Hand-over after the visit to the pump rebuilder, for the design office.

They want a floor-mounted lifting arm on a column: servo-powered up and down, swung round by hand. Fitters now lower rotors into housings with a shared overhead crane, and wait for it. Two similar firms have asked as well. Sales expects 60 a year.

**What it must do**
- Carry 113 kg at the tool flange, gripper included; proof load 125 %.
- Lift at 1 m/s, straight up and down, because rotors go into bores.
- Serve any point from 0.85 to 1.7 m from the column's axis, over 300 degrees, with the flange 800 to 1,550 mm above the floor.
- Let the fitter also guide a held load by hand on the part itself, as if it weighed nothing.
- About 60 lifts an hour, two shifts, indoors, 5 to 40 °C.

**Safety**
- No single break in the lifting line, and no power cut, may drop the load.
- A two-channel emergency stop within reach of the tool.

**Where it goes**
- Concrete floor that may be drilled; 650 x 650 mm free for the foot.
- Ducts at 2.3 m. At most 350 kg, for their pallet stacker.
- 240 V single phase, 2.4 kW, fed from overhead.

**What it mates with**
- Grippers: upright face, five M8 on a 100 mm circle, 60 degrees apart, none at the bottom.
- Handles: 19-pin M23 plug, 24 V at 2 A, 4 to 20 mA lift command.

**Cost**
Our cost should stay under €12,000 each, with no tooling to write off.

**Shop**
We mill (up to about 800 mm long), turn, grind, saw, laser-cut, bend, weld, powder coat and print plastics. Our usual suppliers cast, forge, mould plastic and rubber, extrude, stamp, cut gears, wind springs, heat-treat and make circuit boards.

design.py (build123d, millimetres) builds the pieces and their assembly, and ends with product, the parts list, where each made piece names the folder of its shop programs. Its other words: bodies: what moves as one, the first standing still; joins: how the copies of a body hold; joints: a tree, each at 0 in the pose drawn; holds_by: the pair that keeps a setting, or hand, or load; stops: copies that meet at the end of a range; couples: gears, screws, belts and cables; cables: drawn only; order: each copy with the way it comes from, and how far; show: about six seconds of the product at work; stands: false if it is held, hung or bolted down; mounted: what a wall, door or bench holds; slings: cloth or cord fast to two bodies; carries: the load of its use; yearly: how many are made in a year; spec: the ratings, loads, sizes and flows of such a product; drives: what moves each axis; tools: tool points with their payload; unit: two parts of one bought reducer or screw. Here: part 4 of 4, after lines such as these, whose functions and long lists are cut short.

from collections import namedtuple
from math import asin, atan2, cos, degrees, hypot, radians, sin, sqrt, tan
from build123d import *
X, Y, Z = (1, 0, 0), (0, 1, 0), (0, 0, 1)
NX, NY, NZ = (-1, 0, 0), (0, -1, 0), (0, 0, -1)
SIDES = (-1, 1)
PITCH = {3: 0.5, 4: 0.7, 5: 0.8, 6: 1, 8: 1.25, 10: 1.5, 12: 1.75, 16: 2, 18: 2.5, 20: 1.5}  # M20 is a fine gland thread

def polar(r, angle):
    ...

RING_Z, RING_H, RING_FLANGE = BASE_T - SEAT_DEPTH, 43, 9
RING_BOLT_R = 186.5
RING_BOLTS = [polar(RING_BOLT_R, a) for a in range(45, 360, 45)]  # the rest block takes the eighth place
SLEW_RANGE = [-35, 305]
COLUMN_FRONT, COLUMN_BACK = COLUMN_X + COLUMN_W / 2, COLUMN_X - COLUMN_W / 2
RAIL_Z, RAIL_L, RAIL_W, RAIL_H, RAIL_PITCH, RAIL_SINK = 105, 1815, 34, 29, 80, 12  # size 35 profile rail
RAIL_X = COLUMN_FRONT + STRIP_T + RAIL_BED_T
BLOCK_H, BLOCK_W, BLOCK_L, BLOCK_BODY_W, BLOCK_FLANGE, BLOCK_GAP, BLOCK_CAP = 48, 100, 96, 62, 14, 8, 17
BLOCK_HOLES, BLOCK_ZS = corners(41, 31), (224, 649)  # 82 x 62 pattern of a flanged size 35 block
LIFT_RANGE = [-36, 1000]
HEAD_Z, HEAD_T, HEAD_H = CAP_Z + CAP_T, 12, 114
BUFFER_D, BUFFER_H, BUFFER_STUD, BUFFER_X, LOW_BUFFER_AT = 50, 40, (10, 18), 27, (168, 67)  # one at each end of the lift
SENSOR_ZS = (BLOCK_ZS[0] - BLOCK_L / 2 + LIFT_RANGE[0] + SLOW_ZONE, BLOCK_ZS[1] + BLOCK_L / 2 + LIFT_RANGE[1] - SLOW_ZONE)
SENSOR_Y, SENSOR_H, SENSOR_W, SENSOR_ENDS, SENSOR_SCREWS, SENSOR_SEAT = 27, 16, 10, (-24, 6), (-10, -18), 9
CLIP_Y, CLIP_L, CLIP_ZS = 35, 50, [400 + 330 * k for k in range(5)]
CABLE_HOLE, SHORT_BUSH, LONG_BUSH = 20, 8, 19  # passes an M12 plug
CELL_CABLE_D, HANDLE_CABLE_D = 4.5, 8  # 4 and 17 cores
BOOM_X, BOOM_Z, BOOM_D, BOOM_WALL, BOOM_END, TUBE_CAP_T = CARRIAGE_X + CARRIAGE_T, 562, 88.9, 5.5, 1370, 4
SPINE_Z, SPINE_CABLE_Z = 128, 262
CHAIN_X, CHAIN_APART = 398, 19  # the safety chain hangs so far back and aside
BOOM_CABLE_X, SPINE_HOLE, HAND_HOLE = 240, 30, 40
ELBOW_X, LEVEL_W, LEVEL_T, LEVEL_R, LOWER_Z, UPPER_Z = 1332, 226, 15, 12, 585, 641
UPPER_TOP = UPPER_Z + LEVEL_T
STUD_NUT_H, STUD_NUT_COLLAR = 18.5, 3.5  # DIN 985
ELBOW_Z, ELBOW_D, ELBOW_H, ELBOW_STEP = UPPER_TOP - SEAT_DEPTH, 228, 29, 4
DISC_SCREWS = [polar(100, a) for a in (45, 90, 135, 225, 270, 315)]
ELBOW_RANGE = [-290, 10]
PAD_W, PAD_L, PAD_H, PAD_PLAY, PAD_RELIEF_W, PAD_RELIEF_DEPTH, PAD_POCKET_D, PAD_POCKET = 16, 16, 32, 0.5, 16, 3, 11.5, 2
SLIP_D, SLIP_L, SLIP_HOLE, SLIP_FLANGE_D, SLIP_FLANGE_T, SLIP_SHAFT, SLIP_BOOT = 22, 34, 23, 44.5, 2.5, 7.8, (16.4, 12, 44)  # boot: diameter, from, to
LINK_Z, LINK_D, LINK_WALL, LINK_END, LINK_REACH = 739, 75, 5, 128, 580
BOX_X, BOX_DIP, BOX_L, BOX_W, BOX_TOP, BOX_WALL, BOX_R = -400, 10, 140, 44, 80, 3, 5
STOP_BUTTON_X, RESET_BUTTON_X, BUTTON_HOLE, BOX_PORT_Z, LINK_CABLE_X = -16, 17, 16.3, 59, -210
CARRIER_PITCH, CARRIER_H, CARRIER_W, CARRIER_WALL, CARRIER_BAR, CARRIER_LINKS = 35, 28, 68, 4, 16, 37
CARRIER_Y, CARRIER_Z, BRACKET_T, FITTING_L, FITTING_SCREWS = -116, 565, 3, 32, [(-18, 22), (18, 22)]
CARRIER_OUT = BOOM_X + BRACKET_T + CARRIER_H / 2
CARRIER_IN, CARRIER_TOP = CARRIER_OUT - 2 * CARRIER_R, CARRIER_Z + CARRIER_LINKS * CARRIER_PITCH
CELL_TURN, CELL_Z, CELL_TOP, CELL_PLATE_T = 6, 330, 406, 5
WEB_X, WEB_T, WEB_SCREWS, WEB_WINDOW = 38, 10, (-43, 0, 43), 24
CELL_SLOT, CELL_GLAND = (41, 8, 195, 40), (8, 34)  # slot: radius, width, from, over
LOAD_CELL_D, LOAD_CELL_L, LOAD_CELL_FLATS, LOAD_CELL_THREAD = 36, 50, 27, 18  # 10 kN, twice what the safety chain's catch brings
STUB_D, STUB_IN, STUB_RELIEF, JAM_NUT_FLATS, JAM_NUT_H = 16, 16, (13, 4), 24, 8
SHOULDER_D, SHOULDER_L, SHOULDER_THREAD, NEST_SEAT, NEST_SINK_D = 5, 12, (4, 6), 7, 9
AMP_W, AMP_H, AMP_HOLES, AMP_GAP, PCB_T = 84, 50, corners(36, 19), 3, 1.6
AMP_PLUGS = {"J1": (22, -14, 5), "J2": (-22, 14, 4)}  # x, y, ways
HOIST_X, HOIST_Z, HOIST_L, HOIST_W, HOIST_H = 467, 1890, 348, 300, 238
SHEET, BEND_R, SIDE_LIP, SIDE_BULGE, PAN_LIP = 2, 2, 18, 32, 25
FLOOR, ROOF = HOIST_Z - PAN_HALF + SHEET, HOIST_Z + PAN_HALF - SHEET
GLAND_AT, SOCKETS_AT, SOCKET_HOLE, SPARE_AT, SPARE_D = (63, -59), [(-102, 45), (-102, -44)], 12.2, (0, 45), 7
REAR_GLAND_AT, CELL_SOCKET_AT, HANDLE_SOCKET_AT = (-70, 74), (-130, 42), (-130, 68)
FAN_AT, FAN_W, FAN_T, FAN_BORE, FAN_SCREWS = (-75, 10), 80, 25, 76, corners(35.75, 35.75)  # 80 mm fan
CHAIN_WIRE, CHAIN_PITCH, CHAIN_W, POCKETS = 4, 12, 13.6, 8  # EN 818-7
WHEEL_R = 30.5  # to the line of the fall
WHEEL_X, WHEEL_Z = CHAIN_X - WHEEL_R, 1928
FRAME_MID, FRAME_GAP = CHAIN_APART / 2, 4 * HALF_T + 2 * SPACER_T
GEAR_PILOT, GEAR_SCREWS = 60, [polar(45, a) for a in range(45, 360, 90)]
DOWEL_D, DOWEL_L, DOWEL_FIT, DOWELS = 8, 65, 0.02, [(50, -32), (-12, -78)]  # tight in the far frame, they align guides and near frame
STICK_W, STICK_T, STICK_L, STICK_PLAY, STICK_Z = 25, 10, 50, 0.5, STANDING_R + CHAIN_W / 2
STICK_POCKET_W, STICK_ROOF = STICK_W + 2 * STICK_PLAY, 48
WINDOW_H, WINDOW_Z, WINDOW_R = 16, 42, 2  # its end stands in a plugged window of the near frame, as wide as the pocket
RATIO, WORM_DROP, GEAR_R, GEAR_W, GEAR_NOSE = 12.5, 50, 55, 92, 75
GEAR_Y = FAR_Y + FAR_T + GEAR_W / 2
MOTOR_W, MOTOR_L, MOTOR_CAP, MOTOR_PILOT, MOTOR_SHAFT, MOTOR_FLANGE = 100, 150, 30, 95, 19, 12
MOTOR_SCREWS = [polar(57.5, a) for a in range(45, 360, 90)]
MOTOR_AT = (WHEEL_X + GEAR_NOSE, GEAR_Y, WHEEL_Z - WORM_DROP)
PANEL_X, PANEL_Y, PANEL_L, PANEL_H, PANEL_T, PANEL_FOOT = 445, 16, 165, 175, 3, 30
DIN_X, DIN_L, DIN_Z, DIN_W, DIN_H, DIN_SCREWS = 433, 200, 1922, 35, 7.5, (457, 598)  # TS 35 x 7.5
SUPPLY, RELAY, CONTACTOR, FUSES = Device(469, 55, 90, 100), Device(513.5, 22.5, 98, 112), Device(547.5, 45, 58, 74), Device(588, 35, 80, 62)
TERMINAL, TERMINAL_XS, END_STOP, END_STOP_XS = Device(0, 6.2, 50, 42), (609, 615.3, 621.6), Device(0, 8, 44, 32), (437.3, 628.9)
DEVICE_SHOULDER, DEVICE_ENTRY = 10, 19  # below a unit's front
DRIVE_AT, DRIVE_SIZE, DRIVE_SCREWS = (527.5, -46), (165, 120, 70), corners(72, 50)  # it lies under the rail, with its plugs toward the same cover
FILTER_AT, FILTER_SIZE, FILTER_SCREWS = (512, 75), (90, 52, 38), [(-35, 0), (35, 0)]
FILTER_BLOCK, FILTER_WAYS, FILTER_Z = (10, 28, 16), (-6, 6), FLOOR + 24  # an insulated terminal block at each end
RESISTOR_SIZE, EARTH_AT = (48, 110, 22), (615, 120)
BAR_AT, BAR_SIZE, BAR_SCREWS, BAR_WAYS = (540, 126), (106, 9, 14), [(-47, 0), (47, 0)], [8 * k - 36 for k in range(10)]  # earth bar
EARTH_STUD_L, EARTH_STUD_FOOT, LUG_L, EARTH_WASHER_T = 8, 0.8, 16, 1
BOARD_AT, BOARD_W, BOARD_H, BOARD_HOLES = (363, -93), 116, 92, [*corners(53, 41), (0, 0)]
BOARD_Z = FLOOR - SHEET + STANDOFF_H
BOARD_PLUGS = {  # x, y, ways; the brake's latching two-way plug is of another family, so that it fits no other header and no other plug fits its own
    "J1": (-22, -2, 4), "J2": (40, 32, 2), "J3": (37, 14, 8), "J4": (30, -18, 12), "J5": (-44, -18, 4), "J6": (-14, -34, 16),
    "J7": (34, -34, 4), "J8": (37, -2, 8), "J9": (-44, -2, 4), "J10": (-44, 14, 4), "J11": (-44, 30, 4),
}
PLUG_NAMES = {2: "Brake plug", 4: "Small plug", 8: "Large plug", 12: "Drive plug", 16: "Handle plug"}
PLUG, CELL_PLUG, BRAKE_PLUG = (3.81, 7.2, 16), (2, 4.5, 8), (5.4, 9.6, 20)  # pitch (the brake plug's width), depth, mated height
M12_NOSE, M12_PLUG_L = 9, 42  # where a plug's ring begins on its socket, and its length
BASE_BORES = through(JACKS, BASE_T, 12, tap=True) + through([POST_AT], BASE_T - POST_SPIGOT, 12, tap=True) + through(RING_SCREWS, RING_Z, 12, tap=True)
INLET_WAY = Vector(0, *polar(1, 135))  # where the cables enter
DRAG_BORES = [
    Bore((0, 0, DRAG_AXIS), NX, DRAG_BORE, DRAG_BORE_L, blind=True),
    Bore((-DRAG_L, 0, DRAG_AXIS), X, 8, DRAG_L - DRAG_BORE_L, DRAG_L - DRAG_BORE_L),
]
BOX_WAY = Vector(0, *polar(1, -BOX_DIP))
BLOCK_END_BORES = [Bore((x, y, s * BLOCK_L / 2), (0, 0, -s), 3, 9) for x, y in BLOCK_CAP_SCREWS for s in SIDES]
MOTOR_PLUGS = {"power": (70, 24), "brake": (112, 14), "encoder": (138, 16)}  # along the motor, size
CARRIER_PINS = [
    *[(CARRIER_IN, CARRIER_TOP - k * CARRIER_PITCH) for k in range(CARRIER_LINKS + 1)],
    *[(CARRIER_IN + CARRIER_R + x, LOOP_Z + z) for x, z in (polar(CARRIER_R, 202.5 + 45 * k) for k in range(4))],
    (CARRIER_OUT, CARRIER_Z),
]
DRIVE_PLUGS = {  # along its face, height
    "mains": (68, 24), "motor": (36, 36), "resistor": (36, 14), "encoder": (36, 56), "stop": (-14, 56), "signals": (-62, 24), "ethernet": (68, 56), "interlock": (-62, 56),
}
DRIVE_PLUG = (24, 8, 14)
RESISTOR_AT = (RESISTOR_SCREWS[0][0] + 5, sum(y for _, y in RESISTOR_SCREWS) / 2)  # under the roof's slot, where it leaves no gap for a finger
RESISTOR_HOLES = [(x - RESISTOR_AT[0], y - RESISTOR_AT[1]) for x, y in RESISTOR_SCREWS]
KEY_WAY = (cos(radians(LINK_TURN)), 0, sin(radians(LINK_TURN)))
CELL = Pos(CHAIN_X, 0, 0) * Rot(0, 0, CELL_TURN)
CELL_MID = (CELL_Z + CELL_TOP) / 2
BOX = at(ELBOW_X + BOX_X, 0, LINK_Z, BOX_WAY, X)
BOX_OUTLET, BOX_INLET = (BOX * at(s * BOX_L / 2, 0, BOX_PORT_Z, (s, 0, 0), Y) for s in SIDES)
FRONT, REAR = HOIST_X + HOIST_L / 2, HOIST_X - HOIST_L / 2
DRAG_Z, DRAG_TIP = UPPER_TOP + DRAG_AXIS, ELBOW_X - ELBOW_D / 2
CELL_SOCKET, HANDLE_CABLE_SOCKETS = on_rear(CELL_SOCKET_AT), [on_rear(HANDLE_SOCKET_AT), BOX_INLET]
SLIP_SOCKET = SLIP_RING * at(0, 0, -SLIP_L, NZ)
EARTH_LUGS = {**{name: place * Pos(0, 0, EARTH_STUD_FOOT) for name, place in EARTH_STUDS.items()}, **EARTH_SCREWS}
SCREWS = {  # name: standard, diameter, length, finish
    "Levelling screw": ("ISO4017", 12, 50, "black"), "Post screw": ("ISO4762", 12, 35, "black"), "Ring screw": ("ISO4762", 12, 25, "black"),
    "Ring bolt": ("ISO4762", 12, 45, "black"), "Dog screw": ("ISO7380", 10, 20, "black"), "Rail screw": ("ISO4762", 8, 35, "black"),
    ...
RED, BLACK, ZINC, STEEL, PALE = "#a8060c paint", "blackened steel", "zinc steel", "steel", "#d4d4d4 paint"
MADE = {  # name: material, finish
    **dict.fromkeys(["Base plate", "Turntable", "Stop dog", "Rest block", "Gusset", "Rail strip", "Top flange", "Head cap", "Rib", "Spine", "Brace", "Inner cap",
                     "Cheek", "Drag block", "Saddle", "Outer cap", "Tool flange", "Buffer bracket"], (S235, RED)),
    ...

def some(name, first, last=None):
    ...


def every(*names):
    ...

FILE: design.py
def thread(d, start, way, length, male=False, pitch=None):
    return {"male": male, "d": d, "pitch": pitch or PITCH[d], "from": list(start), "to": [a + b * length for a, b in zip(start, way)]}


def unit(name, finish, grams=None, threads=(), material=None):
    return {key: value for key, value in {"bought": name, "finish": finish, "grams": grams, "threads": list(threads), "material": material}.items() if value}


def nut(d, h, pitch=None):
    return [thread(d, (0, 0, 0), Z, h, pitch=pitch)]


SLEW_RING, ELBOW_RING = "flanged four-point ball slewing ring 395 x 232 x 43, sealed", "crossed-roller bearing ring 228 x 110 x 33, sealed"
RUNNER, CARRIER = "flanged runner block, size 35, with wipers", "cable carrier 28 x 68, pitch 35, 42 links, with end fittings and tie combs"
GEAR_UNIT = f"servo worm gearbox, 50 centres, ratio {RATIO}, 72 N m (140 peak, 230 in an emergency stop), input to 4000 rpm, sealed"
MOTOR_UNIT = "servo motor 240 V 2 kW 6.4 N m 3000 rpm (5000 top), with 24 V spring brake 8 N m and absolute encoder"
SLIP_UNIT = "capsule slip ring 22 x 34, 18 gold ways, 24 V 2 A, with a 17-pin M12 socket below and a booted lead above"
GREY, BLUE, DARK = "grey plastic", "#1f4fb0 paint", "black plastic"
BOUGHT = {
    **{name: unit(f"{standard} M{d}x{length}", BLACK if look == "black" else ZINC) for name, (standard, d, length, look) in SCREWS.items()},
    **{name: unit(standard, ZINC) for name, standard in {
        "Levelling nut": "ISO4032 M12", "Ring nut": "ISO7040 M12", "Drag nut": "ISO4032 M8", "Hanger nut": "ISO7040 M8", "Frame nut": "ISO7040 M8", "Carrier nut": "ISO7040 M5",
        "Earth nut": "ISO10511 M4", "Fan nut": "ISO10511 M4", "Jam nut": f"ISO4035 M{STUB_D}", "Side nut": "CLINCH M4", "End nut": "CLINCH M4", "Bay nut": "CLINCH M4", "Standoff": "STANDOFF M3x10"}.items()},
    "Clevis nut": unit("ISO7040 M10", BLACK), "Stud": unit("ROD M18x140", BLACK), "Nest ring": unit("ORING 28x3", "black rubber"), "Cell gland": unit("GLAND M12", DARK),
    "Bearing inner ring": unit("BEARING 6005", STEEL), "Bearing outer ring": unit("BEARING 6005", STEEL),
    "Stud nut": unit("nylon-insert lock nut M18, DIN 985", ZINC, threads=nut(18, STUD_NUT_H), material="steel"), "Thin nut": unit("thin hexagon nut M18", ZINC, threads=nut(18, 9), material="steel"),
    "Spherical washer": unit("spherical washer with its seat, DIN 6319, for M18", ZINC, material="steel"),
    "Lock washer": unit("wedge-locking washer pair for M8, 8.7 x 16.6 x 2.5", ZINC, material="steel"),
    "Earth washer": unit("serrated lock washer M4, DIN 6798", ZINC, material="steel"), "Frame dowel": unit(f"ISO2338 {DOWEL_D}x{DOWEL_L}", STEEL),
    "Nest bolt": unit("ground shoulder screw 5 x 12 with M4 x 6, class 12.9", BLACK, threads=[thread(SHOULDER_THREAD[0], (0, 0, -SHOULDER_L), NZ, SHOULDER_THREAD[1], True)], material="steel"),
    "Post sleeve": unit("buffer sleeve of hard rubber, 80 Shore A, 24 x 64 x 28", "black rubber", material="rubber"),
    "Buffer": unit("steel-faced rubber buffer 50 x 40 with M10 stud, 90 J", "black rubber", 150, [thread(BUFFER_STUD[0], (0, 0, 0), NZ, BUFFER_STUD[1], True)], "rubber"),
    "Slip ring body": unit(SLIP_UNIT, DARK, 45, [thread(12, (0, 0, 1 - SLIP_L - M12_NOSE), NZ, 7, True, 1)]), "Slip ring rotor": unit(SLIP_UNIT, DARK, 15),
    "Window plug": unit(f"push-in rubber plug for a {STICK_POCKET_W:g} x {WINDOW_H} opening", "black rubber", 4, material="rubber"),
    **{name: unit(f"steel-filled epoxy bedding resin, {grams} g, poured in place", "dark grey plastic", grams, material="resin") for name, grams in (("Ring bed", 95), ("Rail bed", 265), ("Block bed", 20))},
    "Hole plug": unit("push-in rubber plug for a 25 hole", "black rubber", 3, material="rubber"), "Cable clip": unit(f"self-adhesive cable clip 10 x {CLIP_L}", DARK, 4, material="PA6"),
    "Limit sensor": unit("inductive limit sensor 24 V, range 4, break contact", DARK, 25), "Case fan": unit("fan 80 x 80 x 25, 24 V 3 W, 70 m3/h", DARK, 85),
    "Slew inner ring": unit(SLEW_RING, STEEL, material="steel"), "Slew outer ring": unit(SLEW_RING, STEEL, material="steel"),
    "Elbow inner ring": unit(ELBOW_RING, STEEL, material="steel"),
    "Elbow outer ring": unit(ELBOW_RING, STEEL, threads=[thread(8, (x, y, ELBOW_STEP + ELBOW_H), NZ, 16) for x, y in DISC_SCREWS], material="steel"),
    "Rail": unit("hardened profile rail, size 35, 1815 long", STEEL, 11650, material="steel"),
    "Runner block": unit(RUNNER, BLACK, 1700, [thread(10, (BLOCK_H, y, z), NX, BLOCK_FLANGE) for y, z in BLOCK_HOLES] + [thread(3, b.at, b.along, b.depth) for b in BLOCK_END_BORES], "steel"),
    "Block cap": unit(RUNNER, "#1f8fb5 plastic", 30),
    "Cable carrier": unit(CARRIER, DARK, 900, material="PA6"), "Carrier end": unit(CARRIER, DARK, 30, material="PA6"),
    "Chain pair": unit("matched pair of calibrated hoist chains 4 x 12, load and safety, zinc plated, with end stops", ZINC, 1270, material="steel"),
    "Gearbox case": unit(GEAR_UNIT, BLUE, 5200, [thread(8, (x, -GEAR_W / 2, z), Y, 16) for x, z in GEAR_SCREWS] + [thread(8, (GEAR_NOSE, y, z - WORM_DROP), NX, 12) for y, z in MOTOR_SCREWS], "cast iron"),
    "Worm": unit(GEAR_UNIT, STEEL, 380), "Worm wheel": unit(GEAR_UNIT, "bronze", 650), "Output shaft": unit(GEAR_UNIT, STEEL, 700, [thread(8, (0, 0, 0), Z, 20)], "steel"),
    "Worm tail bearing": unit(GEAR_UNIT, STEEL, 65), "Worm front bearing": unit(GEAR_UNIT, STEEL, 115), "Output bearing": unit(GEAR_UNIT, STEEL, 115),
    "Input seal": unit(GEAR_UNIT, "black rubber", 12, material="rubber NBR"), "Output seal": unit(GEAR_UNIT, "black rubber", 9, material="rubber NBR"),
    "Key": unit("parallel key DIN 6885, 8 x 7 x 36", STEEL, material="steel"),
    "Motor case": unit(MOTOR_UNIT, "black paint", 1500, material="aluminium"), "Motor rotor": unit(MOTOR_UNIT, STEEL, 1600), "Motor stator": unit(MOTOR_UNIT, "copper", 2600),
    "Motor brake": unit(MOTOR_UNIT, STEEL, 900), "Motor encoder": unit(MOTOR_UNIT, "green plastic", 60), "Motor front bearing": unit(MOTOR_UNIT, STEEL, 105), "Motor rear bearing": unit(MOTOR_UNIT, STEEL, 45),
    "Graphite stick": unit(f"flat graphite stick {STICK_W} x {STICK_T} x {STICK_L}", "dark grey plastic", 22),
    "Load cell": unit(f"tension load cell 10 kN, 2 mV/V, M{STUB_D}", "stainless steel", 280, [thread(STUB_D, (0, 0, z), way, LOAD_CELL_THREAD) for z, way in ((0, Z), (LOAD_CELL_L, NZ))], "steel"),
    "Stop button": unit("emergency stop switch 16 mm, two break contacts, 24 V 1 A", "red plastic", 18, [thread(16, (0, 0, 0), NZ, 10, True, 1)]),
    "Reset button": unit("push button 16 mm, one make contact, 24 V 1 A", "blue plastic", 9, [thread(16, (0, 0, 0), NZ, 10, True, 1)]),
    "Stop button nut": unit("ring nut M16 x 1", DARK, 1, nut(16, 4, 1)),
    "Handle socket": unit("19-pin M23 panel socket, 24 V 8 A", "nickel", 45, [thread(20, (0, 0, 0), NZ, 10, True), thread(23, (0, 0, 5), Z, 12, True, 1)]),
    "Handle socket nut": unit("panel nut M20 x 1.5", "nickel", 6, nut(20, 4)), "Bridging plug": unit("19-pin M23 plug that bridges both stop channels", "nickel", 40, nut(23, 9, 1)),
    "Amplifier spacer": unit("nylon spacer 3.2 x 6 x 3", "white plastic", material="PA6"),
    "Cell cable plug": unit("keyed PH header with plug, 5 ways, 2 A", "white plastic", 0.6), "Cell lead plug": unit("keyed PH header with plug, 4 ways, 2 A", "white plastic", 0.5),
    **{name: unit(f"keyed 3.81 header with plug, {ways} ways, 8 A", "green plastic", ways) for ways, name in PLUG_NAMES.items() if name != "Brake plug"},
    "Brake plug": unit("latching Mini-Fit 4.2 header with plug, 2 ways, 9 A", "white plastic", 2),
    "Earth lug": unit("earth ring terminal M4, 2.5 mm2", "brass", 1.5),
    "Earth stud": unit("weld stud M4 x 8", STEEL, threads=[thread(4, (0, 0, EARTH_STUD_L), NZ, EARTH_STUD_L - EARTH_STUD_FOOT, True)], material="steel"),
    "Earth bar": unit("earth bar, 10 ways, 4 mm2", "brass", 100, [thread(4, (x, y, 0), Z, 9) for x, y in BAR_SCREWS], "brass"),
    "DIN rail": unit(f"mounting rail TS 35 x 7.5, {DIN_L} long", ZINC, 70, material="steel"),
    "Power supply": unit("rail power supply 240 V to 24 V, 5 A, with 0.5 s of hold-up", GREY, 620),
    "Safety relay": unit("two-channel safety relay 24 V with monitored reset, one instant and four 0.3 s delayed contacts, 6 A", "yellow plastic", 190),
    "Contactor": unit("contactor 240 V 25 A, 24 V coil, with mirror contact", GREY, 340), "Fuse holder": unit("two-pole fuse holder with 16 A fuses, 240 V", "white plastic", 130),
    "Terminal": unit("rail terminal 4 mm2, 32 A", GREY, 10), "Earth terminal": unit("rail earth terminal 4 mm2", "green plastic", 14), "End clamp": unit("rail end clamp", GREY, 8),
    "Servo drive": unit("servo drive with motion controller, 240 V 2 kW, 12 A, 24 A peak, safe torque off, ready contact, analogue speed output, with fan", "dark grey plastic", 2100, [thread(4, (x, y, 0), Z, 9) for x, y in DRIVE_SCREWS]),
    "Line filter": unit("line filter 250 V 16 A", ZINC, 320, [thread(4, (x, y, 0), Z, 9) for x, y in FILTER_SCREWS]), "Filter terminal": unit("line filter 250 V 16 A", GREY, 6, material="PA6"),
    "Braking resistor": unit("aluminium-housed braking resistor 40 ohm 200 W, with thermal cut-out", "aluminium", 260, [thread(5, (x, y, 0), NZ, 10) for x, y in RESISTOR_HOLES]),
    "Mains gland": unit("cable gland M20 x 1.5", "light grey plastic", 12, [thread(20, (0, 0, 0), NZ, 8, True)]), "Gland nut": unit("gland lock nut M20 x 1.5", "light grey plastic", 2, nut(20, 4)),
    **{name: unit(f"M12 panel socket, {pins} pins", "nickel", 14, [thread(12, (0, 0, 0), NZ, 12, True, 1), thread(12, (0, 0, 8), Z, 7, True, 1)])
       for name, pins in (("Signal socket", 4), ("Handle cable socket", 17))},
    **{name: unit(f"moulded M12 cable plug, {pins} pins, 24 V {amps} A", DARK, 15, nut(12, 6, 1)) for name, pins, amps in (("Cell plug", 4, 2), ("Handle cable plug", 17, 1.5))},
    "Socket nut": unit("panel nut M12 x 1", "nickel", 2, nut(12, 3, 1)), "Dust cap": unit("M12 screw cap", DARK, 2, nut(12, 6, 1)),
    "Rear gland": unit("cable gland M20 x 1.5 with a three-hole insert", DARK, 12, [thread(20, (0, 0, 0), NZ, 8, True)]), "Rear gland nut": unit("gland lock nut M20 x 1.5", DARK, 2, nut(20, 4)),
    **{name: unit(f"slit rubber cable bush for a 20 hole, {length} long", "black rubber", material="rubber") for name, length in (("Short bush", SHORT_BUSH), ("Long bush", LONG_BUSH))},
    "Grip bush": unit(f"slit strain-relief bush for a 20 hole and a cable of {HANDLE_CABLE_D}", "black rubber", material="rubber"),
}

PLANNED = {name: [thread(b.d, b.at, b.along, b.tap) for b in bores if b.tap] for name, bores in (("Base plate", BASE_BORES), ("Drag block", DRAG_BORES))}

# The carrier rolls between column and boom, and the chains run from the boom over the wheels into the buckets; each is listed with one body
BODIES = {
    "base": every("Base plate"),
    "column": every(
        "Slew outer ring", "Ring bed", "Turntable", "Ring bolt", "Ring nut", "Stop dog", "Dog screw", "Rest block", "Column", "Gusset", "Rail strip", "Rail bed", "Rail", "Rail screw", "Top stop",
        "Top stop screw", "Limit sensor", "Sensor screw", "Cable clip", "Top flange", "Head cap", "Head plate", "Cap screw", "Carrier holder", "Holder screw", "Cable carrier", "Hanger", "Hanger bolt",
        "Hanger nut", "Near frame", "Far frame", "Frame dowel", "Frame bolt", "Frame nut", "Spacer bolt", "Gearbox case", "Worm tail bearing", "Worm front bearing", "Input seal", "Output bearing",
        "Output seal", "Gearbox screw", "Bearing outer ring", "Motor case", "Motor stator", "Motor brake", "Motor encoder", "Motor front bearing", "Motor rear bearing", "Motor screw", "Chain shroud",
        "Chain stripper", "Graphite stick", "Window plug", "Rail panel", "Load guide", "Chain guide", "Safety guide", "Load bucket", "Safety bucket", "Tray", "Top cover", "Roof strip", "Side nut", "End nut", "Bay nut", "Standoff",
        "Tray screw", "Bay screw", "DIN rail screw", "Earth screw", "Earth washer", "Earth bar", "Earth stud", "Earth lug", "Earth nut", "DIN rail", "Power supply", "Safety relay", "Contactor",
        "Fuse holder", "Terminal", "Earth terminal", "End clamp", "Servo drive", "Line filter", "Filter terminal", "Braking resistor", "Resistor screw", "Interface board", "Board screw",
        *PLUG_NAMES.values(), "Front cover", "Rear cover", "Mains gland", "Gland nut", "Signal socket", "Dust cap", "Rear gland", "Rear gland nut", "Cell plug", "Case fan", "Fan screw", "Fan nut",
        "Side cover", "Cover screw",
    ) + some("Carrier end", 1) + some("Carrier screw", 1, 2) + some("Carrier nut", 1, 2) + some("Buffer", 1) + some("Hole plug", 1) + some("Socket nut", 1, 4)
    + some("Handle cable socket", 1) + some("Handle cable plug", 1),
    "boom": every(
        "Chain pair", "Runner block", "Block cap", "Wiper screw", "Block bed", "Carriage plate", "Buffer bracket", "Carrier arm", "Block screw", "Inner tube", "Chain sleeve", "Inner cap", "Rib", "Spine",
        "Brace", "Lift lug", "Cheek", "Lower plate", "Upper plate", "Stud", "Spherical washer", "Stud nut", "Thin nut", "Drag block", "Drag pad", "Drag spring", "Spring seat", "Drag screw", "Drag nut",
        "Elbow inner ring", "Elbow screw", "Load cell", "Jam nut", "Clevis", "Clevis bolt", "Clevis nut", "Chain nest", "Nest ring", "Nest bolt", "Cell top", "Cell bottom", "Cell web", "Cell cover",
        "Cell back", "Cell screw", "Cell gland", "Amplifier board", "Amplifier spacer", "Amplifier screw", "Cell cable plug", "Cell lead plug", "Short bush",
        "Elbow buffer", "Slip ring body", "Slip ring screw",
    ) + some("Buffer", 2) + some("Carrier end", 2) + some("Carrier screw", 3, 4) + some("Carrier nut", 3, 4) + some("Stop blade", 1) + some("Handle cable plug", 3),
    "outer link": every(
        "Elbow outer ring", "Elbow disc", "Disc screw", "Long bush", "Slip ring rotor", "Saddle", "Outer tube", "Outer cap", "Outer cap screw", "Tool flange", "Control box", "Box screw",
        "Stop button", "Reset button", "Stop button nut", "Handle socket", "Handle socket nut", "Bridging plug", "Grip bush",
    ) + some("Stop blade", 2) + some("Hole plug", 2, 3) + some("Socket nut", 5) + some("Handle cable socket", 2) + some("Handle cable plug", 2),
    "chain wheels": every("Output shaft", "Worm wheel", "Key", "Wheel half", "Shaft spacer", "Bearing inner ring", "Shaft washer", "Lock washer", "Shaft screw"),
    "rotor": every("Motor rotor", "Worm"),
}


def joins(how, copies, *others):
    return [[copy, f"{other}-1", how] for copy in copies for other in others]


JOINS = [
    # MAG fillet welds
    *joins("weld", every("Column", "Gusset", "Rest block"), "Turntable"), *joins("weld", every("Gusset", "Rail strip", "Top flange"), "Column"), *joins("weld", every("Head plate"), "Head cap"),
    *joins("weld", every("Inner tube", "Spine", "Rib", "Buffer bracket"), "Carriage plate"), *joins("weld", every("Spine", "Brace", "Rib", "Cheek", "Lower plate", "Inner cap"), "Inner tube"),
    *joins("weld", every("Brace", "Lift lug"), "Spine"), *joins("weld", every("Lift lug"), "Brace"), *joins("weld", every("Cheek"), "Lower plate"), *joins("weld", every("Drag block"), "Upper plate"),
    *joins("weld", every("Saddle"), "Elbow disc", "Outer tube"), *joins("weld", every("Tool flange"), "Outer tube"),
    *[[blade, on, "weld"] for blade, on in zip(every("Stop blade"), every("Upper plate", "Elbow disc"))],
    *joins("weld", every("Roof strip"), "Top cover"),  # spot welds
    *[[stud, on, "weld"] for stud, on in zip(every("Earth stud"), every("Side cover", "Front cover", "Rear cover", "Top cover"))],  # stud welds
    *joins("glue", every("Ring bed"), "Turntable"), *joins("glue", every("Rail bed"), "Rail strip"), *joins("glue", every("Block bed"), "Carriage plate"),  # ring, rail and blocks are waxed, and come off
    *joins("glue", every("Chain sleeve"), "Inner tube"), *joins("glue", every("Cable clip"), "Column"), *joins("glue", every("Elbow buffer"), "Stop blade"),
    *joins("press", every("Post sleeve"), "Stop post"), *joins("press", every("Frame dowel"), "Far frame"), *joins("press", every("Slip ring rotor"), "Long bush"),
    *[[bush, wall, "press"] for bush, wall in zip(every("Short bush", "Long bush", "Grip bush"), every("Inner tube", "Spine", "Elbow disc", "Outer tube"))],
    *[[plug, wall, "press"] for plug, wall in zip(every("Hole plug", "Window plug"), every("Turntable", "Elbow disc", "Elbow disc", "Near frame"))],
    *joins("press", some("Side nut", 1, 4) + some("End nut", 1, 6) + some("Bay nut", 1) + every("Standoff"), "Tray"), *joins("press", some("Bay nut", 2, 6), "Rail panel"),
    *joins("press", some("Side nut", 5, 8) + some("End nut", 7, 12), "Top cover"),
    *joins("snap", every("Power supply", "Safety relay", "Contactor", "Fuse holder", "Terminal", "Earth terminal", "End clamp"), "DIN rail"),
    *joins("linked", some("Carrier end", 1), "Cable carrier"),  # the carrier hangs on the pivots of both end fittings; only the column's is listed
    *joins("solder", every(*PLUG_NAMES.values()), "Interface board"), *joins("solder", every("Cell cable plug", "Cell lead plug"), "Amplifier board"),
]


def put(copies, way=None, travel=None, **more):
    copies = every(copies) if isinstance(copies, str) and copies[0] != "@" else [copies] if isinstance(copies, str) else copies
    return {"put": copies, **({"from": list(way), "travel": travel} if way else {}), **more}


def in_cell(x, y, z=0):
    return tuple((Rot(0, 0, CELL_TURN) * Pos(x, y, z)).position)


def group(name, steps, way, travel):
    return [{"group": name, "steps": steps}, put("@" + name, way, travel)]


def runner_steps(k):
    ends = [put(copies, way, 30) for j, way in ((2 * k - 1, NZ), (2 * k, Z)) for copies in (some("Block cap", j), some("Wiper screw", 2 * j - 1, 2 * j))]
    return group(f"runner {k}", [put(some("Runner block", k)), *ends], Z, RAIL_L)


def earthing(k, way):
    return [put(some(name, k), way, 15) for name in ("Earth stud", "Earth lug", "Earth nut")]


# A bed is spread on the welded face, and sets against its ring, rail or block while shims hold that true; the screws are tightened after.
COLUMN_STEPS = [
    put("Turntable"), put("Column", Z, 30), put("Gusset", NX, 30), put("Rail strip", X, 30), put("Top flange", Z, 30), put("Rest block", Z, 30),
    put("Rail bed", in_place="poured"), put("Rail", X, 30), put("Rail screw", X, 50), put(every("Limit sensor", "Cable clip"), X, 50), put("Sensor screw", X, 40),
    *[put(some(name, k), Y, 15) for name, k in (("Earth lug", 6), ("Earth washer", 1), ("Earth screw", 1))], put(some("Hole plug", 1), Z, 15), put("Ring bed", in_place="poured"),
]
BOOM_STEPS = [
    put("Inner tube"), put("Inner cap", X, 20), put("Lower plate", Z, 30), put(some("Cheek", 1), NY, 70), put(some("Cheek", 2), Y, 70), put("Carriage plate", NX, 20),
    put("Spine", NZ, 30), put("Brace", (0.7, 0, -0.7), 60), put("Lift lug", Y, 40), put("Rib", Z, 140), put("Buffer bracket", NX, 20),
    put(some("Buffer", 2), NZ, 30), put("Chain sleeve", Z, 100), put("Block bed", in_place="poured"),
]
ELBOW_STEPS = [
    put("Upper plate"), put("Drag block", Z, 30), put(some("Stop blade", 1), Z, 30), put(every("Slip ring body", "Slip ring rotor"), Z, 60), put("Slip ring screw", Z, 50),
    put("Elbow buffer", Z, 30), put("Spring seat", X, 65), put("Drag spring", X, 50), put("Drag pad", path=[[PAD_POCKET + PAD_PLAY, 0, 0], [0, 0, 35]]),
]
BOX_OUT, BOX_IN = tuple(BOX_WAY), tuple(-BOX_WAY)

BOX_STEPS = [
    put("Control box"), put("Handle socket", NX, 20), put("Handle socket nut", path=[[10, 0, 0], list(BOX_WAY * -60)]),
    put(some("Handle cable socket", 2), X, 20), put(some("Socket nut", 5), path=[[-11, 0, 0], list(BOX_WAY * -60)]),
    put(every("Stop button", "Reset button"), BOX_OUT, 30), put("Stop button nut", BOX_IN, 60), put("Bridging plug", NX, 20),
]
LINK_STEPS = [
    put("Outer tube"), put("Tool flange", NX, 20), put(some("Saddle", 1) + some("Saddle", 3), NY, 40), put(some("Saddle", 2) + some("Saddle", 4), Y, 40),
    put("Elbow disc", NZ, 20), put(some("Stop blade", 2), NZ, 20), put("Long bush", NZ, 40), put(some("Hole plug", 2, 3), Z, 15),
    *group("control box", BOX_STEPS, BOX_OUT, 20), put("Box screw", BOX_OUT, 60), put("Grip bush", BOX_OUT, 15),
]
CELL_STEPS = [
    put("Cell web"), put("Amplifier spacer", in_cell(1, 0), 10),
    *group("amplifier", [put("Amplifier board"), put(every("Cell cable plug", "Cell lead plug"), in_cell(1, 0), 15)], in_cell(1, 0), 20), put("Amplifier screw", in_cell(1, 0), 20),
    *group("cell top", [put("Load cell"), put("Cell top", Z, 10), put("Chain nest", Z, 30), put("Nest ring", Z, 50)], Z, 70), put(some("Cell screw", 1, 3) + some("Cell screw", 9), Z, 20),
    *group("clevis", [put("Clevis"), put("Jam nut", Z, 25)], NZ, 30),
    put("Cell back", NZ, 140),
    put("Cell cover", in_cell(1, 0), 90), put(some("Cell screw", 7), in_cell(0, -1), 20), put(some("Cell screw", 8), in_cell(0, 1), 20),
    put("Cell bottom", NZ, 75), put(some("Cell screw", 4, 6), NZ, 20), put("Cell gland", NZ, 20),
]
GEAR_PARTS = every("Gearbox case", "Worm", "Worm tail bearing", "Worm front bearing", "Input seal", "Output bearing", "Output seal", "Worm wheel", "Output shaft")
MOTOR_PARTS = every("Motor case", "Motor rotor", "Motor stator", "Motor brake", "Motor encoder", "Motor front bearing", "Motor rear bearing")
PANEL_STEPS = [
    put("Rail panel"), put(some("Bay nut", 2, 4), Z, 10), put(some("Bay nut", 5, 6), Y, 10), put("DIN rail", NY, 20), put("DIN rail screw", NY, 20),
    *[put([copy], NY, 20) for copy in every("Power supply", "Safety relay", "Contactor", "Fuse holder", "Terminal", "Earth terminal", "End clamp")],
]
TRAY_STEPS = [
    put("Tray"), put(some("Side nut", 1, 4), Z, 10), put(some("End nut", 1, 3), X, 10), put(some("End nut", 4, 6), NX, 10), put(some("Bay nut", 1) + every("Standoff"), NZ, 15),
    *[put(some(name, k), Z, 40) for name, k in (("Earth lug", 7), ("Earth washer", 2), ("Earth screw", 2))],
    put(every("Servo drive", "Line filter", "Filter terminal", "Earth bar"), Z, 40), *group("panel", PANEL_STEPS, Z, 80), put("Bay screw", NZ, 15),
    *group("interface", [put("Interface board"), put(every(*PLUG_NAMES.values()), Z, 20)], Z, 40), put("Board screw", Z, 40),
]
HOIST_STEPS = [
    put(GEAR_PARTS), *group("far frame", [put("Far frame"), put("Frame dowel", NY, 20)], NY, 70), put("Gearbox screw", NY, 30), put(MOTOR_PARTS, X, 60), put("Motor screw", X, 190),
    put("Key", KEY_WAY, 20),
    *[put([copy], NY, 70) for copy in ("Wheel half-4", "Safety guide-1", "Chain stripper-2", "Wheel half-3", "Wheel half-2", "Chain guide-1", "Chain stripper-1", "Wheel half-1", "Load guide-1")],
    put("Shaft spacer", NY, 30), put("Chain shroud", NY, 70), put("Hanger", Z, 50), put("Near frame", NY, 30),
    put(every("Bearing inner ring", "Bearing outer ring"), NY, 20), put(every("Frame bolt") + some("Spacer bolt", 1, 6), NY, 90), put("Frame nut", Y, 25),  # the bearing goes in before the frame is tightened
    put("Shaft washer", NY, 20), put("Lock washer", NY, 20), put("Shaft screw", NY, 30), *group("tray", TRAY_STEPS, NZ, 210), put("Tray screw", NZ, 20),
]
COVER_STEPS = [
    # The top cover stays on while the hoist hangs; all that is under it comes out at the sides and ends.
    *group("top cover", [put("Top cover"), put("Roof strip", Z, 10), *earthing(5, NZ), put(some("Side nut", 5, 8), NZ, 10), put(some("End nut", 7, 9), X, 10), put(some("End nut", 10, 12), NX, 10),
                         put("Braking resistor", NZ, 30), put("Resistor screw", Z, 20)], Z, 70),
    *group("front cover", [put("Front cover"), *earthing(3, NX), put(every("Mains gland") + some("Signal socket", 1, 2), X, 20), put(every("Gland nut") + some("Socket nut", 1, 2), NX, 20),
                           put("Dust cap", X, 20)], X, 30),
    *group("rear cover", [put("Rear cover"), *earthing(4, X), put(every("Rear gland") + some("Signal socket", 3) + some("Handle cable socket", 1), NX, 20),
                          put(every("Rear gland nut") + some("Socket nut", 3, 4), X, 20), put("Case fan", X, 20), put("Fan screw", NX, 45), put("Fan nut", X, 15)], NX, 50),
    put(some("Cover screw", 1, 6), NX, 15), put(some("Cover screw", 7, 12), X, 15),
]
REEVING_STEPS = [
    # With sides and buckets still off, each chain is wound in through its guide, and gets its end stop below the tray.
    put("Chain pair", in_place="threaded"), put("Nest bolt", NY, 35),
    put("Load bucket", NZ, 140), put("Safety bucket", NZ, 140), put(some("Spacer bolt", 7), NY, 80), put("Graphite stick", NY, 65), put("Window plug", NY, 15),
    *group("near cover", [put(some("Side cover", 1)), *earthing(1, Y)], NY, 30), *group("far cover", [put(some("Side cover", 2)), *earthing(2, NY)], Y, 30),
    put(some("Cover screw", 13, 16), NZ, 15), put(some("Cover screw", 17, 20), Z, 15),
]
ORDER = [
    put("Base plate"), put("Levelling nut", Z, 20), put("Levelling screw", Z, 60), *group("post", [put("Stop post"), put("Post sleeve", NZ, 40)], Z, 20), put("Post screw", Z, 60),
    put(every("Slew inner ring", "Slew outer ring"), Z, 50), put("Ring screw", Z, 60), *group("column", COLUMN_STEPS, Z, 60),
    *[put([copy], (x / RING_BOLT_R, y / RING_BOLT_R, 0), 30) for copy, (x, y) in zip(every("Ring nut"), RING_BOLTS)], put("Ring bolt", Z, 50),
    put("Stop dog", NX, 60), put("Dog screw", Z, 30),
    *runner_steps(1), *runner_steps(2),
    put("Top stop", X, 30), put("Top stop screw", X, 80), put(some("Buffer", 1), NZ, 30),
    *group("boom", BOOM_STEPS, X, 40), put("Carrier arm", NY, 40), put("Block screw", X, 30), put(some("Short bush", 1), tuple(INLET_WAY), 15), put(some("Short bush", 2), Y, 15),
    put("Stud", Z, 140), put(some("Spherical washer", 1, 4), NZ, 50), put(some("Stud nut", 1, 4), NZ, 40), put(some("Spherical washer", 5, 8), Z, 100),
    put(some("Thin nut", 1, 4), Z, 90), put(some("Thin nut", 5, 8), Z, 70), *group("upper plate", ELBOW_STEPS, Z, 60), put(some("Stud nut", 5, 8), Z, 40),
    put(every("Elbow inner ring", "Elbow outer ring"), Z, 50), put("Elbow screw", Z, 50), put("Drag nut", NX, 20), put("Drag screw", NX, 50),
    *group("outer link", LINK_STEPS, Z, 50), put("Disc screw", Z, 30), put("Outer cap", X, 20), put("Outer cap screw", X, 15),
    *group("load cell", CELL_STEPS, Z, 45), put("Clevis bolt", NY, 50), put("Clevis nut", Y, 20),
    *group("head", [put("Head cap"), put("Head plate", Z, 20)], Z, 30), put("Cap screw", Z, 40),
    *group("hoist", HOIST_STEPS + COVER_STEPS, NZ, 50), put("Hanger bolt", Y, 50), put("Hanger nut", NY, 20),
    *REEVING_STEPS,
    put("Carrier holder", NY, 20), put("Holder screw", NY, 20), put(every("Cable carrier", "Carrier end"), X, 40),
    put("Carrier screw", X, 35), put("Carrier nut", NX, 15), put(every("Cell plug") + some("Handle cable plug", 1), NX, 15), put(some("Handle cable plug", 2), X, 15),
    put(some("Handle cable plug", 3), NZ, 100),
]


def cable(d, finish, **runs):
    """A cable through corners, each bent at four diameters where there is room; runs: the corners on each body, in order."""
    points = [(body.replace("_", " "), Vector(*p)) for body, corners_on_it in runs.items() for p in corners_on_it]
    spans = [b - a for (_, a), (_, b) in zip(points, points[1:])]
    ways = [span.normalized() for span in spans]
    turns = [0, *[tan(radians(a.get_angle(b)) / 2) for a, b in zip(ways, ways[1:])], 0]
    stops = [(points[0][0], points[0][1], ways[0])]
    for k, (body, p) in enumerate(points[1:-1], 1):
        radius = min(4 * d, *[spans[j].length / (turns[j] + turns[j + 1]) for j in (k - 1, k)]) if turns[k] > 0.01 else 0
        stops += [(body, p - ways[k - 1] * radius * turns[k], ways[k - 1]), (body, p + ways[k] * radius * turns[k], ways[k])]
    stops.append((*points[-1], ways[-1]))
    stops = [b for a, b in zip([None, *stops], stops) if a is None or (a[1] - b[1]).length > 0.5]
    return {"d": d, "finish": finish, "through": [[body, [round(v, 2) for v in p], [round(v, 3) for v in way]] for body, p, way in stops]}


def screw_terminal(device, k, side, ways=3, x=None):
    """Where the wire ends, at the unit's top (side 1) or bottom."""
    return (x or device.x) + (k + 0.5) * device.w / ways - device.w / 2, PANEL_Y - DIN_H - device.h + DEVICE_ENTRY, DIN_Z + side * (device.d / 2 - 2)


def rail_terminal(k, side):
    return screw_terminal(TERMINAL, 0, side, 1, TERMINAL_XS[k])


def filter_way(k, side, out=0):
    return FILTER_AT[0] + side * (FILTER_SIZE[0] / 2 + FILTER_BLOCK[0] - 2 + out), FILTER_AT[1] + FILTER_WAYS[k], FILTER_Z


def drive_plug(name, out=0, aside=0):
    x, z = DRIVE_PLUGS[name]
    return DRIVE_AT[0] + x + aside, DRIVE_AT[1] - DRIVE_SIZE[1] / 2 - DRIVE_PLUG[1] - out, FLOOR + z


def round_the_drive(name, x, y, out, aside=0):
    """From behind the panel along the drive's front end, and back into one of its plugs."""
    turn = drive_plug(name, out, aside)
    return [(x, y, turn[2]), (x, *turn[1:]), turn, drive_plug(name, 0, aside)]


def behind_the_panel(x, top, name, lane, out):
    return [(x, BEHIND_PANEL, top), (x, BEHIND_PANEL, drive_plug(name)[2]), *round_the_drive(name, lane, BEHIND_PANEL, out)]


def motor_plug(name):
    along, size = MOTOR_PLUGS[name]
    return MOTOR_AT[0] + along, GEAR_Y - 18, MOTOR_AT[2] + (MOTOR_W + size + 2) / 2


def board_plug(name):
    x, y, ways = BOARD_PLUGS[name]
    return BOARD_AT[0] + x, BOARD_AT[1] + y, BOARD_Z + PCB_T + (BRAKE_PLUG if PLUG_NAMES[ways] == "Brake plug" else PLUG)[2]


def socket_back(k):
    return FRONT - 12, SOCKETS_AT[k][0], HOIST_Z + SOCKETS_AT[k][1]


def level(p, z):
    return p[0], p[1], z


def arch(a, b, z):
    return [a, level(a, z), level(b, z), b]


def cell_point(x, y, z):
    return tuple((CELL * Pos(x, y, CELL_MID + z)).position)


def cell_lead(plug, *start):
    """From the back of the box, through the web's notch and round the board's edge."""
    y, z, _ = AMP_PLUGS[plug]
    edge, top = z / abs(z) * (AMP_H / 2 + 4), WEB_X + WEB_T / 2 + AMP_GAP + PCB_T + CELL_PLUG[2]
    return cable(2.2, "black rubber", boom=[cell_point(*p) for p in (*start, (20, y, edge), (top + 8, y, edge), (top + 8, y, z), (top, y, z))])


def on(place, *points):
    return [tuple((place * Pos(*p)).position) for p in points]


def to_rear_socket(plug, socket, x, d):
    """From the interface board, past the fan."""
    (back,), p = on(socket, (0, 0, -12)), board_plug(plug)
    return cable(d, SHEATH, column=[p, level(p, 1815), (x, back[1], 1850), (x, *back[1:]), back])


def into_the_carrier(socket, aside):
    end, straight = on(socket, *[(0, 0, M12_NOSE + M12_PLUG_L + more) for more in (0, 20)])
    return [end, straight, (CARRIER_IN, CARRIER_Y + aside, end[2]), (CARRIER_IN, CARRIER_Y + aside, CARRIER_TOP)]


def out_of_the_rear(k):
    """Through one of the three holes of the rear gland, and behind the top stop."""
    y, z = (a + b for a, b in zip(REAR_GLAND_AT, polar(2.6, 90 + 120 * k)))
    return [(REAR + 40, y, HOIST_Z + z - 100), (REAR + 40, y, HOIST_Z + z), (REAR - 45, y, HOIST_Z + z), (220 - 4 * k, -20, 1940)]


def limit_lead(k, plug):
    p, x, top = board_plug(plug), COLUMN_FRONT + 3.3 + 3.6 * k, SENSOR_ZS[k] + SENSOR_ENDS[1]
    down = [(x + 50, CLIP_Y, 1935), (x, CLIP_Y, 1880), (x, CLIP_Y, top + 50), (x, SENSOR_Y, top + 20), (x, SENSOR_Y, top)]
    return cable(3.2, SHEATH, column=[p, level(p, 1820), *out_of_the_rear(k + 1), *down])


def into_the_boom(aside, along):
    y, x = CARRIER_Y + aside, BOOM_CABLE_X + along
    return [*[(pin_x, y, pin_z) for pin_x, pin_z in CARRIER_PINS[CARRIER_LINKS:]], (CARRIER_OUT, y, CARRIER_Z + FITTING_L + 10), (x, y, BOOM_Z - y), (x, 0, BOOM_Z)]


def from_bar(way, z):
    mouth = (BAR_AT[0] + BAR_WAYS[way], BAR_AT[1], FLOOR + BAR_SIZE[2] - 2)
    return [mouth, level(mouth, z)]


def into_lug(name):
    return [tuple((EARTH_LUGS[name] * Pos(LUG_L + more, 0, 2.5)).position) for more in (20, 0)]


def earth_lead(way, z, lug, *between):
    return cable(CORE, EARTH, column=[*from_bar(way, z), *between, *into_lug(lug)])


INLET = (FRONT - 8, GLAND_AT[0], HOIST_Z + GLAND_AT[1])
CORE, BEHIND_PANEL = 3.2, 30
SLIP_PLUG_END, = on(SLIP_SOCKET, (0, 0, M12_NOSE + M12_PLUG_L))
LIVE, NEUTRAL, EARTH, SHEATH, SERVO, SCREENED = "brown rubber", "blue rubber", "green rubber", "black rubber", "orange rubber", "grey rubber"

# Supply rails
#   240 V single phase, 12 A (24 A peak): gland, 2.5 mm2 cores, terminals, 16 A fuses; then contactor, line filter and drive, and the 24 V supply.
#   The site's cord hangs from its isolator overhead into the gland, with a loop for the slew
#   Earth: the cord's core to the earth terminal, on to the earth bar, and from a way of its own to the drive, the tray, each cover and the column.
#   24 V, 5 A: supply to J1 of the interface board; 3 A fused for drive logic (J4), safety relay (J3), brake (J2), load cell unit (J5), limit sensors (J9, J10)
#   and case fan (J11); 3 A fused for the tooling's 2 A (J6 on two cores each way, J7); 0.25 A fused for the handle's own electronics (J6).
#   9 V, 30 mA: regulator on the amplifier board, for the load cell's bridge and its amplifier.
# Motor: drive, by the 4 x 1.5 mm2 motor cable. Encoder: drive, by the encoder cable. Braking resistor: the drive's chopper; its cut-out lies in the contactor coil's line.
# Brake, 24 V 0.8 A: J2, fed through the safety relay (J3) and the drive's ready contact (J8) in series, and switched by the board's transistor on the drive's signal.
# If the feed opens while the boom stands or sinks, the brake closes at once. If it rises, a second transistor, held by the drive's speed output (J4), lets a capacitor
# keep the brake open for up to 0.14 s, in which the load's own weight stops it on a taut chain.
# The drive reads the coil's low side back (J8) at each start and stop, and so finds a shorted transistor.
# Limit sensors: J9 below and J10 above, by J8 to the drive, which stops a boom that enters a slow zone faster than creep or where the encoder doesn't expect it.
# Load cell: amplifier board J2; its signal goes by the cell cable to J5, and by J4 to the drive's analogue input.
# Handle: socket in the control box, by the handle cable and the elbow's slip ring to J6, and by J4 to the drive. Its lift command is 4 to 20 mA, 12 at rest, with a signal
# ground of its own; the drive holds still under 3 mA (a broken core, the bridging plug) or while the enable line is low. Three more cores: mode, clamp signal, clamp release.
# Both moving cables plug into the rear cover.
# Stop button: two channels in series with the handle's or the bridging plug, by J6 and J3 to the safety relay. Its instant contact has the drive slow at 5 m/s2, which keeps the
# chain taut; 0.3 s later it opens contactor, safe torque off and the brake's feed. The 24 V supply bridges that time in a power cut.
# Reset button: by J6 and J3 through the contactor's mirror contact to the relay, which never restarts by itself.
CABLES = [
    *[cable(CORE, colour, column=[(FRONT, y, z), (x, y, z), *arch((x, riser, z), rail_terminal(k, 1), top)])
      for k, (colour, x, y, z, riser, top) in enumerate(((LIVE, 617, INLET[1] + 1.7, INLET[2] + 1, 41, 1964), (NEUTRAL, 622, INLET[1] - 1.7, INLET[2] + 1, 38, 1970),
                                                         (EARTH, 627, INLET[1], INLET[2] - 2, 36, 1976)))],
    *[cable(CORE, colour, column=arch(rail_terminal(k, -1), screw_terminal(FUSES, k, -1, 2), 1868)) for k, colour in enumerate((LIVE, NEUTRAL))],
    *[cable(CORE, colour, column=arch(screw_terminal(FUSES, k, 1, 2), screw_terminal(CONTACTOR, 2 - k, 1), 1973 + 6 * k)) for k, colour in enumerate((LIVE, NEUTRAL))],
    *[cable(CORE, colour, column=arch(screw_terminal(FUSES, k, 1, 2), screw_terminal(SUPPLY, 2 - k, 1), 1986 + 6 * k)) for k, colour in enumerate((LIVE, NEUTRAL))],
    *[cable(CORE, colour, column=[*arch(screw_terminal(CONTACTOR, 2 - k, -1), (filter_way(k, -1, out)[0], -28, FILTER_Z), low), filter_way(k, -1, out), filter_way(k, -1)])
      for k, colour, out, low in ((0, LIVE, 18, 1852), (1, NEUTRAL, 22, 1858))],
    *[cable(CORE, colour, column=[filter_way(k, 1), *round_the_drive("mains", 624 + 4 * k, filter_way(k, 1)[1], 12 + 4 * k, 7 - 7 * k)]) for k, colour in enumerate((LIVE, NEUTRAL))],
    earth_lead(7, 1802, "tray", (590, 88, 1790)),
    cable(CORE, EARTH, column=[*from_bar(9, 1802), *round_the_drive("mains", 632, 108, 20, -7)]),
    cable(CORE, EARTH, column=[*from_bar(8, 1818), (600, 90, 1818), *arch((611, 42, 1818), rail_terminal(2, -1), 1856)]),
    earth_lead(5, 1810, "front", (560, 138, 1810), (630, 138, 1810)), earth_lead(4, 1805, "top", (520, 141, 1815), (520, 141, 1985)),
    earth_lead(3, 1800, "far side", (500, 143, 1815)), earth_lead(2, 1815, "rear", (302, 138, 1815)),
    earth_lead(1, 1806, "near side", (470, 104, 1790), (432, 104, 1790), (432, -58, 1790), (436, -58, 1900), (436, -110, 1900)),
    earth_lead(0, 1800, "column", (432, 112, 1806), (432, -42, 1806), (432, -42, 1840), *out_of_the_rear(0), (205, 62, 1925)),
    *[cable(d, colour, column=[motor_plug(a), *behind_the_panel(*motor_plug(a)[::2], b, 628, out)]) for d, colour, a, b, out in ((8, SERVO, "power", "motor", 28), (6, SCREENED, "encoder", "encoder", 24))],
    cable(5, "white rubber", column=behind_the_panel(RESISTOR_AT[0] + 15, ROOF - RESISTOR_SIZE[2], "resistor", 622, 20)),
    cable(3, "white rubber", column=[(RESISTOR_AT[0] + RESISTOR_SIZE[0] / 2, 0, 1996), (screw_terminal(CONTACTOR, 0, 1)[0], 0, 1996), level(screw_terminal(CONTACTOR, 0, 1), 1996), screw_terminal(CONTACTOR, 0, 1)]),
    cable(4, SHEATH, column=arch(screw_terminal(RELAY, 2, -1), screw_terminal(CONTACTOR, 0, -1), 1862)),
    cable(4, SHEATH, column=[*arch(screw_terminal(RELAY, 1, -1), drive_plug("stop", 16), 1860), drive_plug("stop")]),
    cable(5, "red rubber", column=arch(screw_terminal(SUPPLY, 0, -1), board_plug("J1"), 1862)),
    cable(5, SHEATH, column=arch(board_plug("J3"), screw_terminal(RELAY, 0, -1), 1854)),
    cable(7, SHEATH, column=[*arch(board_plug("J4"), (422, *drive_plug("signals", 28)[1:]), 1844), drive_plug("signals", 28), drive_plug("signals")]),
    cable(5, SHEATH, column=[board_plug("J8"), level(board_plug("J8"), drive_plug("interlock")[2]), (440, *drive_plug("interlock", 20)[1:]), drive_plug("interlock", 20), drive_plug("interlock")]),
    cable(2.5, SHEATH, column=[board_plug("J11"), level(board_plug("J11"), 1815), *[(REAR + SHEET + FAN_T / 2, FAN_AT[0] + 25, HOIST_Z + FAN_AT[1] - FAN_W / 2 - under) for under in (20, 0)]]),
    limit_lead(0, "J9"), limit_lead(1, "J10"), to_rear_socket("J5", CELL_SOCKET, 330, 4), to_rear_socket("J6", HANDLE_CABLE_SOCKETS[0], 349, 6),
    cable(4, SHEATH, column=[board_plug("J2"), level(board_plug("J2"), 1977), (445, -18, 1977), (motor_plug("brake")[0], -18, 1977),
                             *[(motor_plug("brake")[0], 46, z) for z in (1977, motor_plug("brake")[2])], motor_plug("brake")]),
    cable(4, SHEATH, column=[board_plug("J7"), level(board_plug("J7"), 1853), (470, socket_back(1)[1], 1853), (605, socket_back(1)[1], 1850), (618, *socket_back(1)[1:]), socket_back(1)]),
    cable(5, SCREENED, column=[socket_back(0), (612, *socket_back(0)[1:]), (612, socket_back(0)[1], 1905), level(drive_plug("ethernet", 16), 1860), drive_plug("ethernet", 16), drive_plug("ethernet")]),
    cable(CELL_CABLE_D, SHEATH, column=into_the_carrier(CELL_SOCKET, -6), boom=[
        *into_the_boom(-6, -4.2), (BOOM_CABLE_X, 0, SPINE_CABLE_Z), (BOOM_CABLE_X, 48, SPINE_CABLE_Z), level(cell_point(*CELL_GLAND, 0), SPINE_CABLE_Z), level(cell_point(*CELL_GLAND, 0), CELL_Z + 8)]),
    cable(HANDLE_CABLE_D, SHEATH, column=into_the_carrier(HANDLE_CABLE_SOCKETS[0], 6),
          boom=[*into_the_boom(6, 3.2), (CHAIN_X - 70, -24, BOOM_Z), (CHAIN_X + 60, -24, BOOM_Z), (CHAIN_X + 200, 0, BOOM_Z - 24), (ELBOW_X, 0, BOOM_Z - 24), SLIP_PLUG_END]),
    cable(HANDLE_CABLE_D, SHEATH, outer_link=[
        (ELBOW_X, 0, UPPER_TOP + SLIP_BOOT[2]), (ELBOW_X, 0, LINK_Z), *on(BOX, *[(LINK_CABLE_X - BOX_X, 0, z) for z in (-4, LINK_D / 2 + 2, BOX_PORT_Z + 14)]),
        *on(BOX_INLET, *[(0, 0, M12_NOSE + M12_PLUG_L + more) for more in (18, 0)])]),
    cell_lead("J1", (*CELL_GLAND, -30), (*CELL_GLAND, -16), (12, 19, -16)),
    cell_lead("J2", (0, -LOAD_CELL_D / 2, 10), (0, -30, 10)),
    *[cable(2.2, SHEATH, outer_link=on(BOX, *run)) for run in (  # inlet to reset button and back, to stop button, on to the handle socket, and three bundles from inlet to handle socket
        *[[(58, s * 2.5, 59.5), (52, s * 11, 58), (28, s * 11, 54), (RESET_BUTTON_X, s * 3, 53), (RESET_BUTTON_X, s * 3, 62)] for s in SIDES],
        [(58, -1, 56.5), (52, -11, 53), (0, -11, 48), (STOP_BUTTON_X, -3, 50), (STOP_BUTTON_X, -3, 62)],
        [(STOP_BUTTON_X, 3, 62), (STOP_BUTTON_X, 3, 50), (-30, 11, 50), (-50, 11, 55), (-60, 3, 57)],
        *[[(58, s * 2.3, 62), (50, s * 13, 64), (-50, s * 13, 64), (-60, s * 3, 62)] for s in SIDES],
        [(58, 1.5, 56.5), (51, 16, 50), (-50, 16, 50), (-60, 0, 54)],
    )],
]

PAYLOAD_KG, TOOL_POINT = 113, [ELBOW_X - LINK_REACH, 0, LINK_Z]
MOTOR_NM, MESH_EFFICIENCY, CHAIN_EFFICIENCY = 6.4, 0.86, 0.96
# Boom and payload take five sixths of this pull. It is continuous up to 770 mm/s; top speed is 3900 rpm, for the second that a stroke lasts.
CHAIN_PULL = round(MOTOR_NM * RATIO * MESH_EFFICIENCY * CHAIN_EFFICIENCY / WHEEL_R * 1000, -1)

product = {
    "name": "Vertical servo arm, floor-mounted, 113 kg",
    "yearly": 60,
    "pieces": {**{name: {"folder": name.lower().replace(" ", "_"), "material": material, "finish": finish, "threads": PLANNED.get(name, [])} for name, (material, finish) in MADE.items()}, **BOUGHT},
    "bodies": BODIES,
    "joins": JOINS,
    "joints": [
        # The slew is pushed by hand, and stays where it is left by its ring's own friction
        {"name": "slew", "type": "hinge", "on": "base", "moves": "column", "at": [0, 0, RING_Z + RING_H / 2], "axis": Z, "range": SLEW_RANGE, "holds_by": "hand"},
        {"name": "lift", "type": "slide", "on": "column", "moves": "boom", "at": [RAIL_X + RAIL_H / 2, 0, sum(BLOCK_ZS) / 2], "axis": Z, "range": LIFT_RANGE},
        {"name": "elbow", "type": "hinge", "on": "boom", "moves": "outer link", "at": [ELBOW_X, 0, DRAG_Z], "axis": Z, "range": ELBOW_RANGE, "holds_by": ["Drag pad-1", "Elbow outer ring-1"]},
        {"name": "chain wheels", "type": "hinge", "on": "column", "moves": "chain wheels", "at": [WHEEL_X, FRAME_MID, WHEEL_Z], "axis": NY},
        {"name": "rotor", "type": "hinge", "on": "column", "moves": "rotor", "at": MOTOR_AT, "axis": X},
    ],
    "stops": [
        *[{"joint": "slew", "at": end, "between": ["Stop dog-1", "Post sleeve-1"]} for end in SLEW_RANGE],
        {"joint": "lift", "at": LIFT_RANGE[0], "between": ["Buffer-2", "Turntable-1"]}, {"joint": "lift", "at": LIFT_RANGE[1], "between": ["Carriage plate-1", "Buffer-1"]},
        *[{"joint": "elbow", "at": end, "between": ["Stop blade-2", "Elbow buffer-1"]} for end in ELBOW_RANGE],
    ],
    "couples": [
        {"follows": "chain wheels", "drive": "lift", "ratio": 360 / (2 * POCKETS * CHAIN_PITCH), "between": ["Wheel half-1", "Chain pair-1"]},
        {"follows": "rotor", "drive": "chain wheels", "ratio": RATIO, "between": ["Worm-1", "Worm wheel-1"], "unit": True},
    ],
    "slings": [[copy, "column", "boom"] for copy in every("Chain pair", "Cable carrier")],
    "drives": [{"joint": "lift", "by": ["Motor stator-1", "Motor rotor-1"], "rated": CHAIN_PULL, "peak": 2 * CHAIN_PULL, "speed": 1000, "brake": True}],
    "tools": [{"on": "Tool flange-1", "at": TOOL_POINT, "payload_kg": PAYLOAD_KG}],
    "carries": [{"on": ["Tool flange-1"], "newtons": round(PAYLOAD_KG * 9.81)}],
    "cables": CABLES,
    "order": ORDER,
    "show": [
        {"move": {"elbow": -170, "slew": -25, "lift": 60}, "seconds": 1.5}, {"move": {"lift": 650}, "seconds": 1.3}, {"move": {"slew": 45, "elbow": -120}, "seconds": 1.4},
        {"move": {"lift": 350}, "seconds": 1}, {"move": {"slew": 0, "elbow": 0, "lift": 0}, "seconds": 1.5},
    ],
    "stands": False,
    "mounted": ["Base plate-1"],  # by four M20 floor anchors, which are the site's
    "spec": {"grams": 310000, "size": [None, None, HEAD_Z + HEAD_H], "volts": 240, "watts": 2400, "mates": [["Tool flange-1", "PCD 100"]]},
}
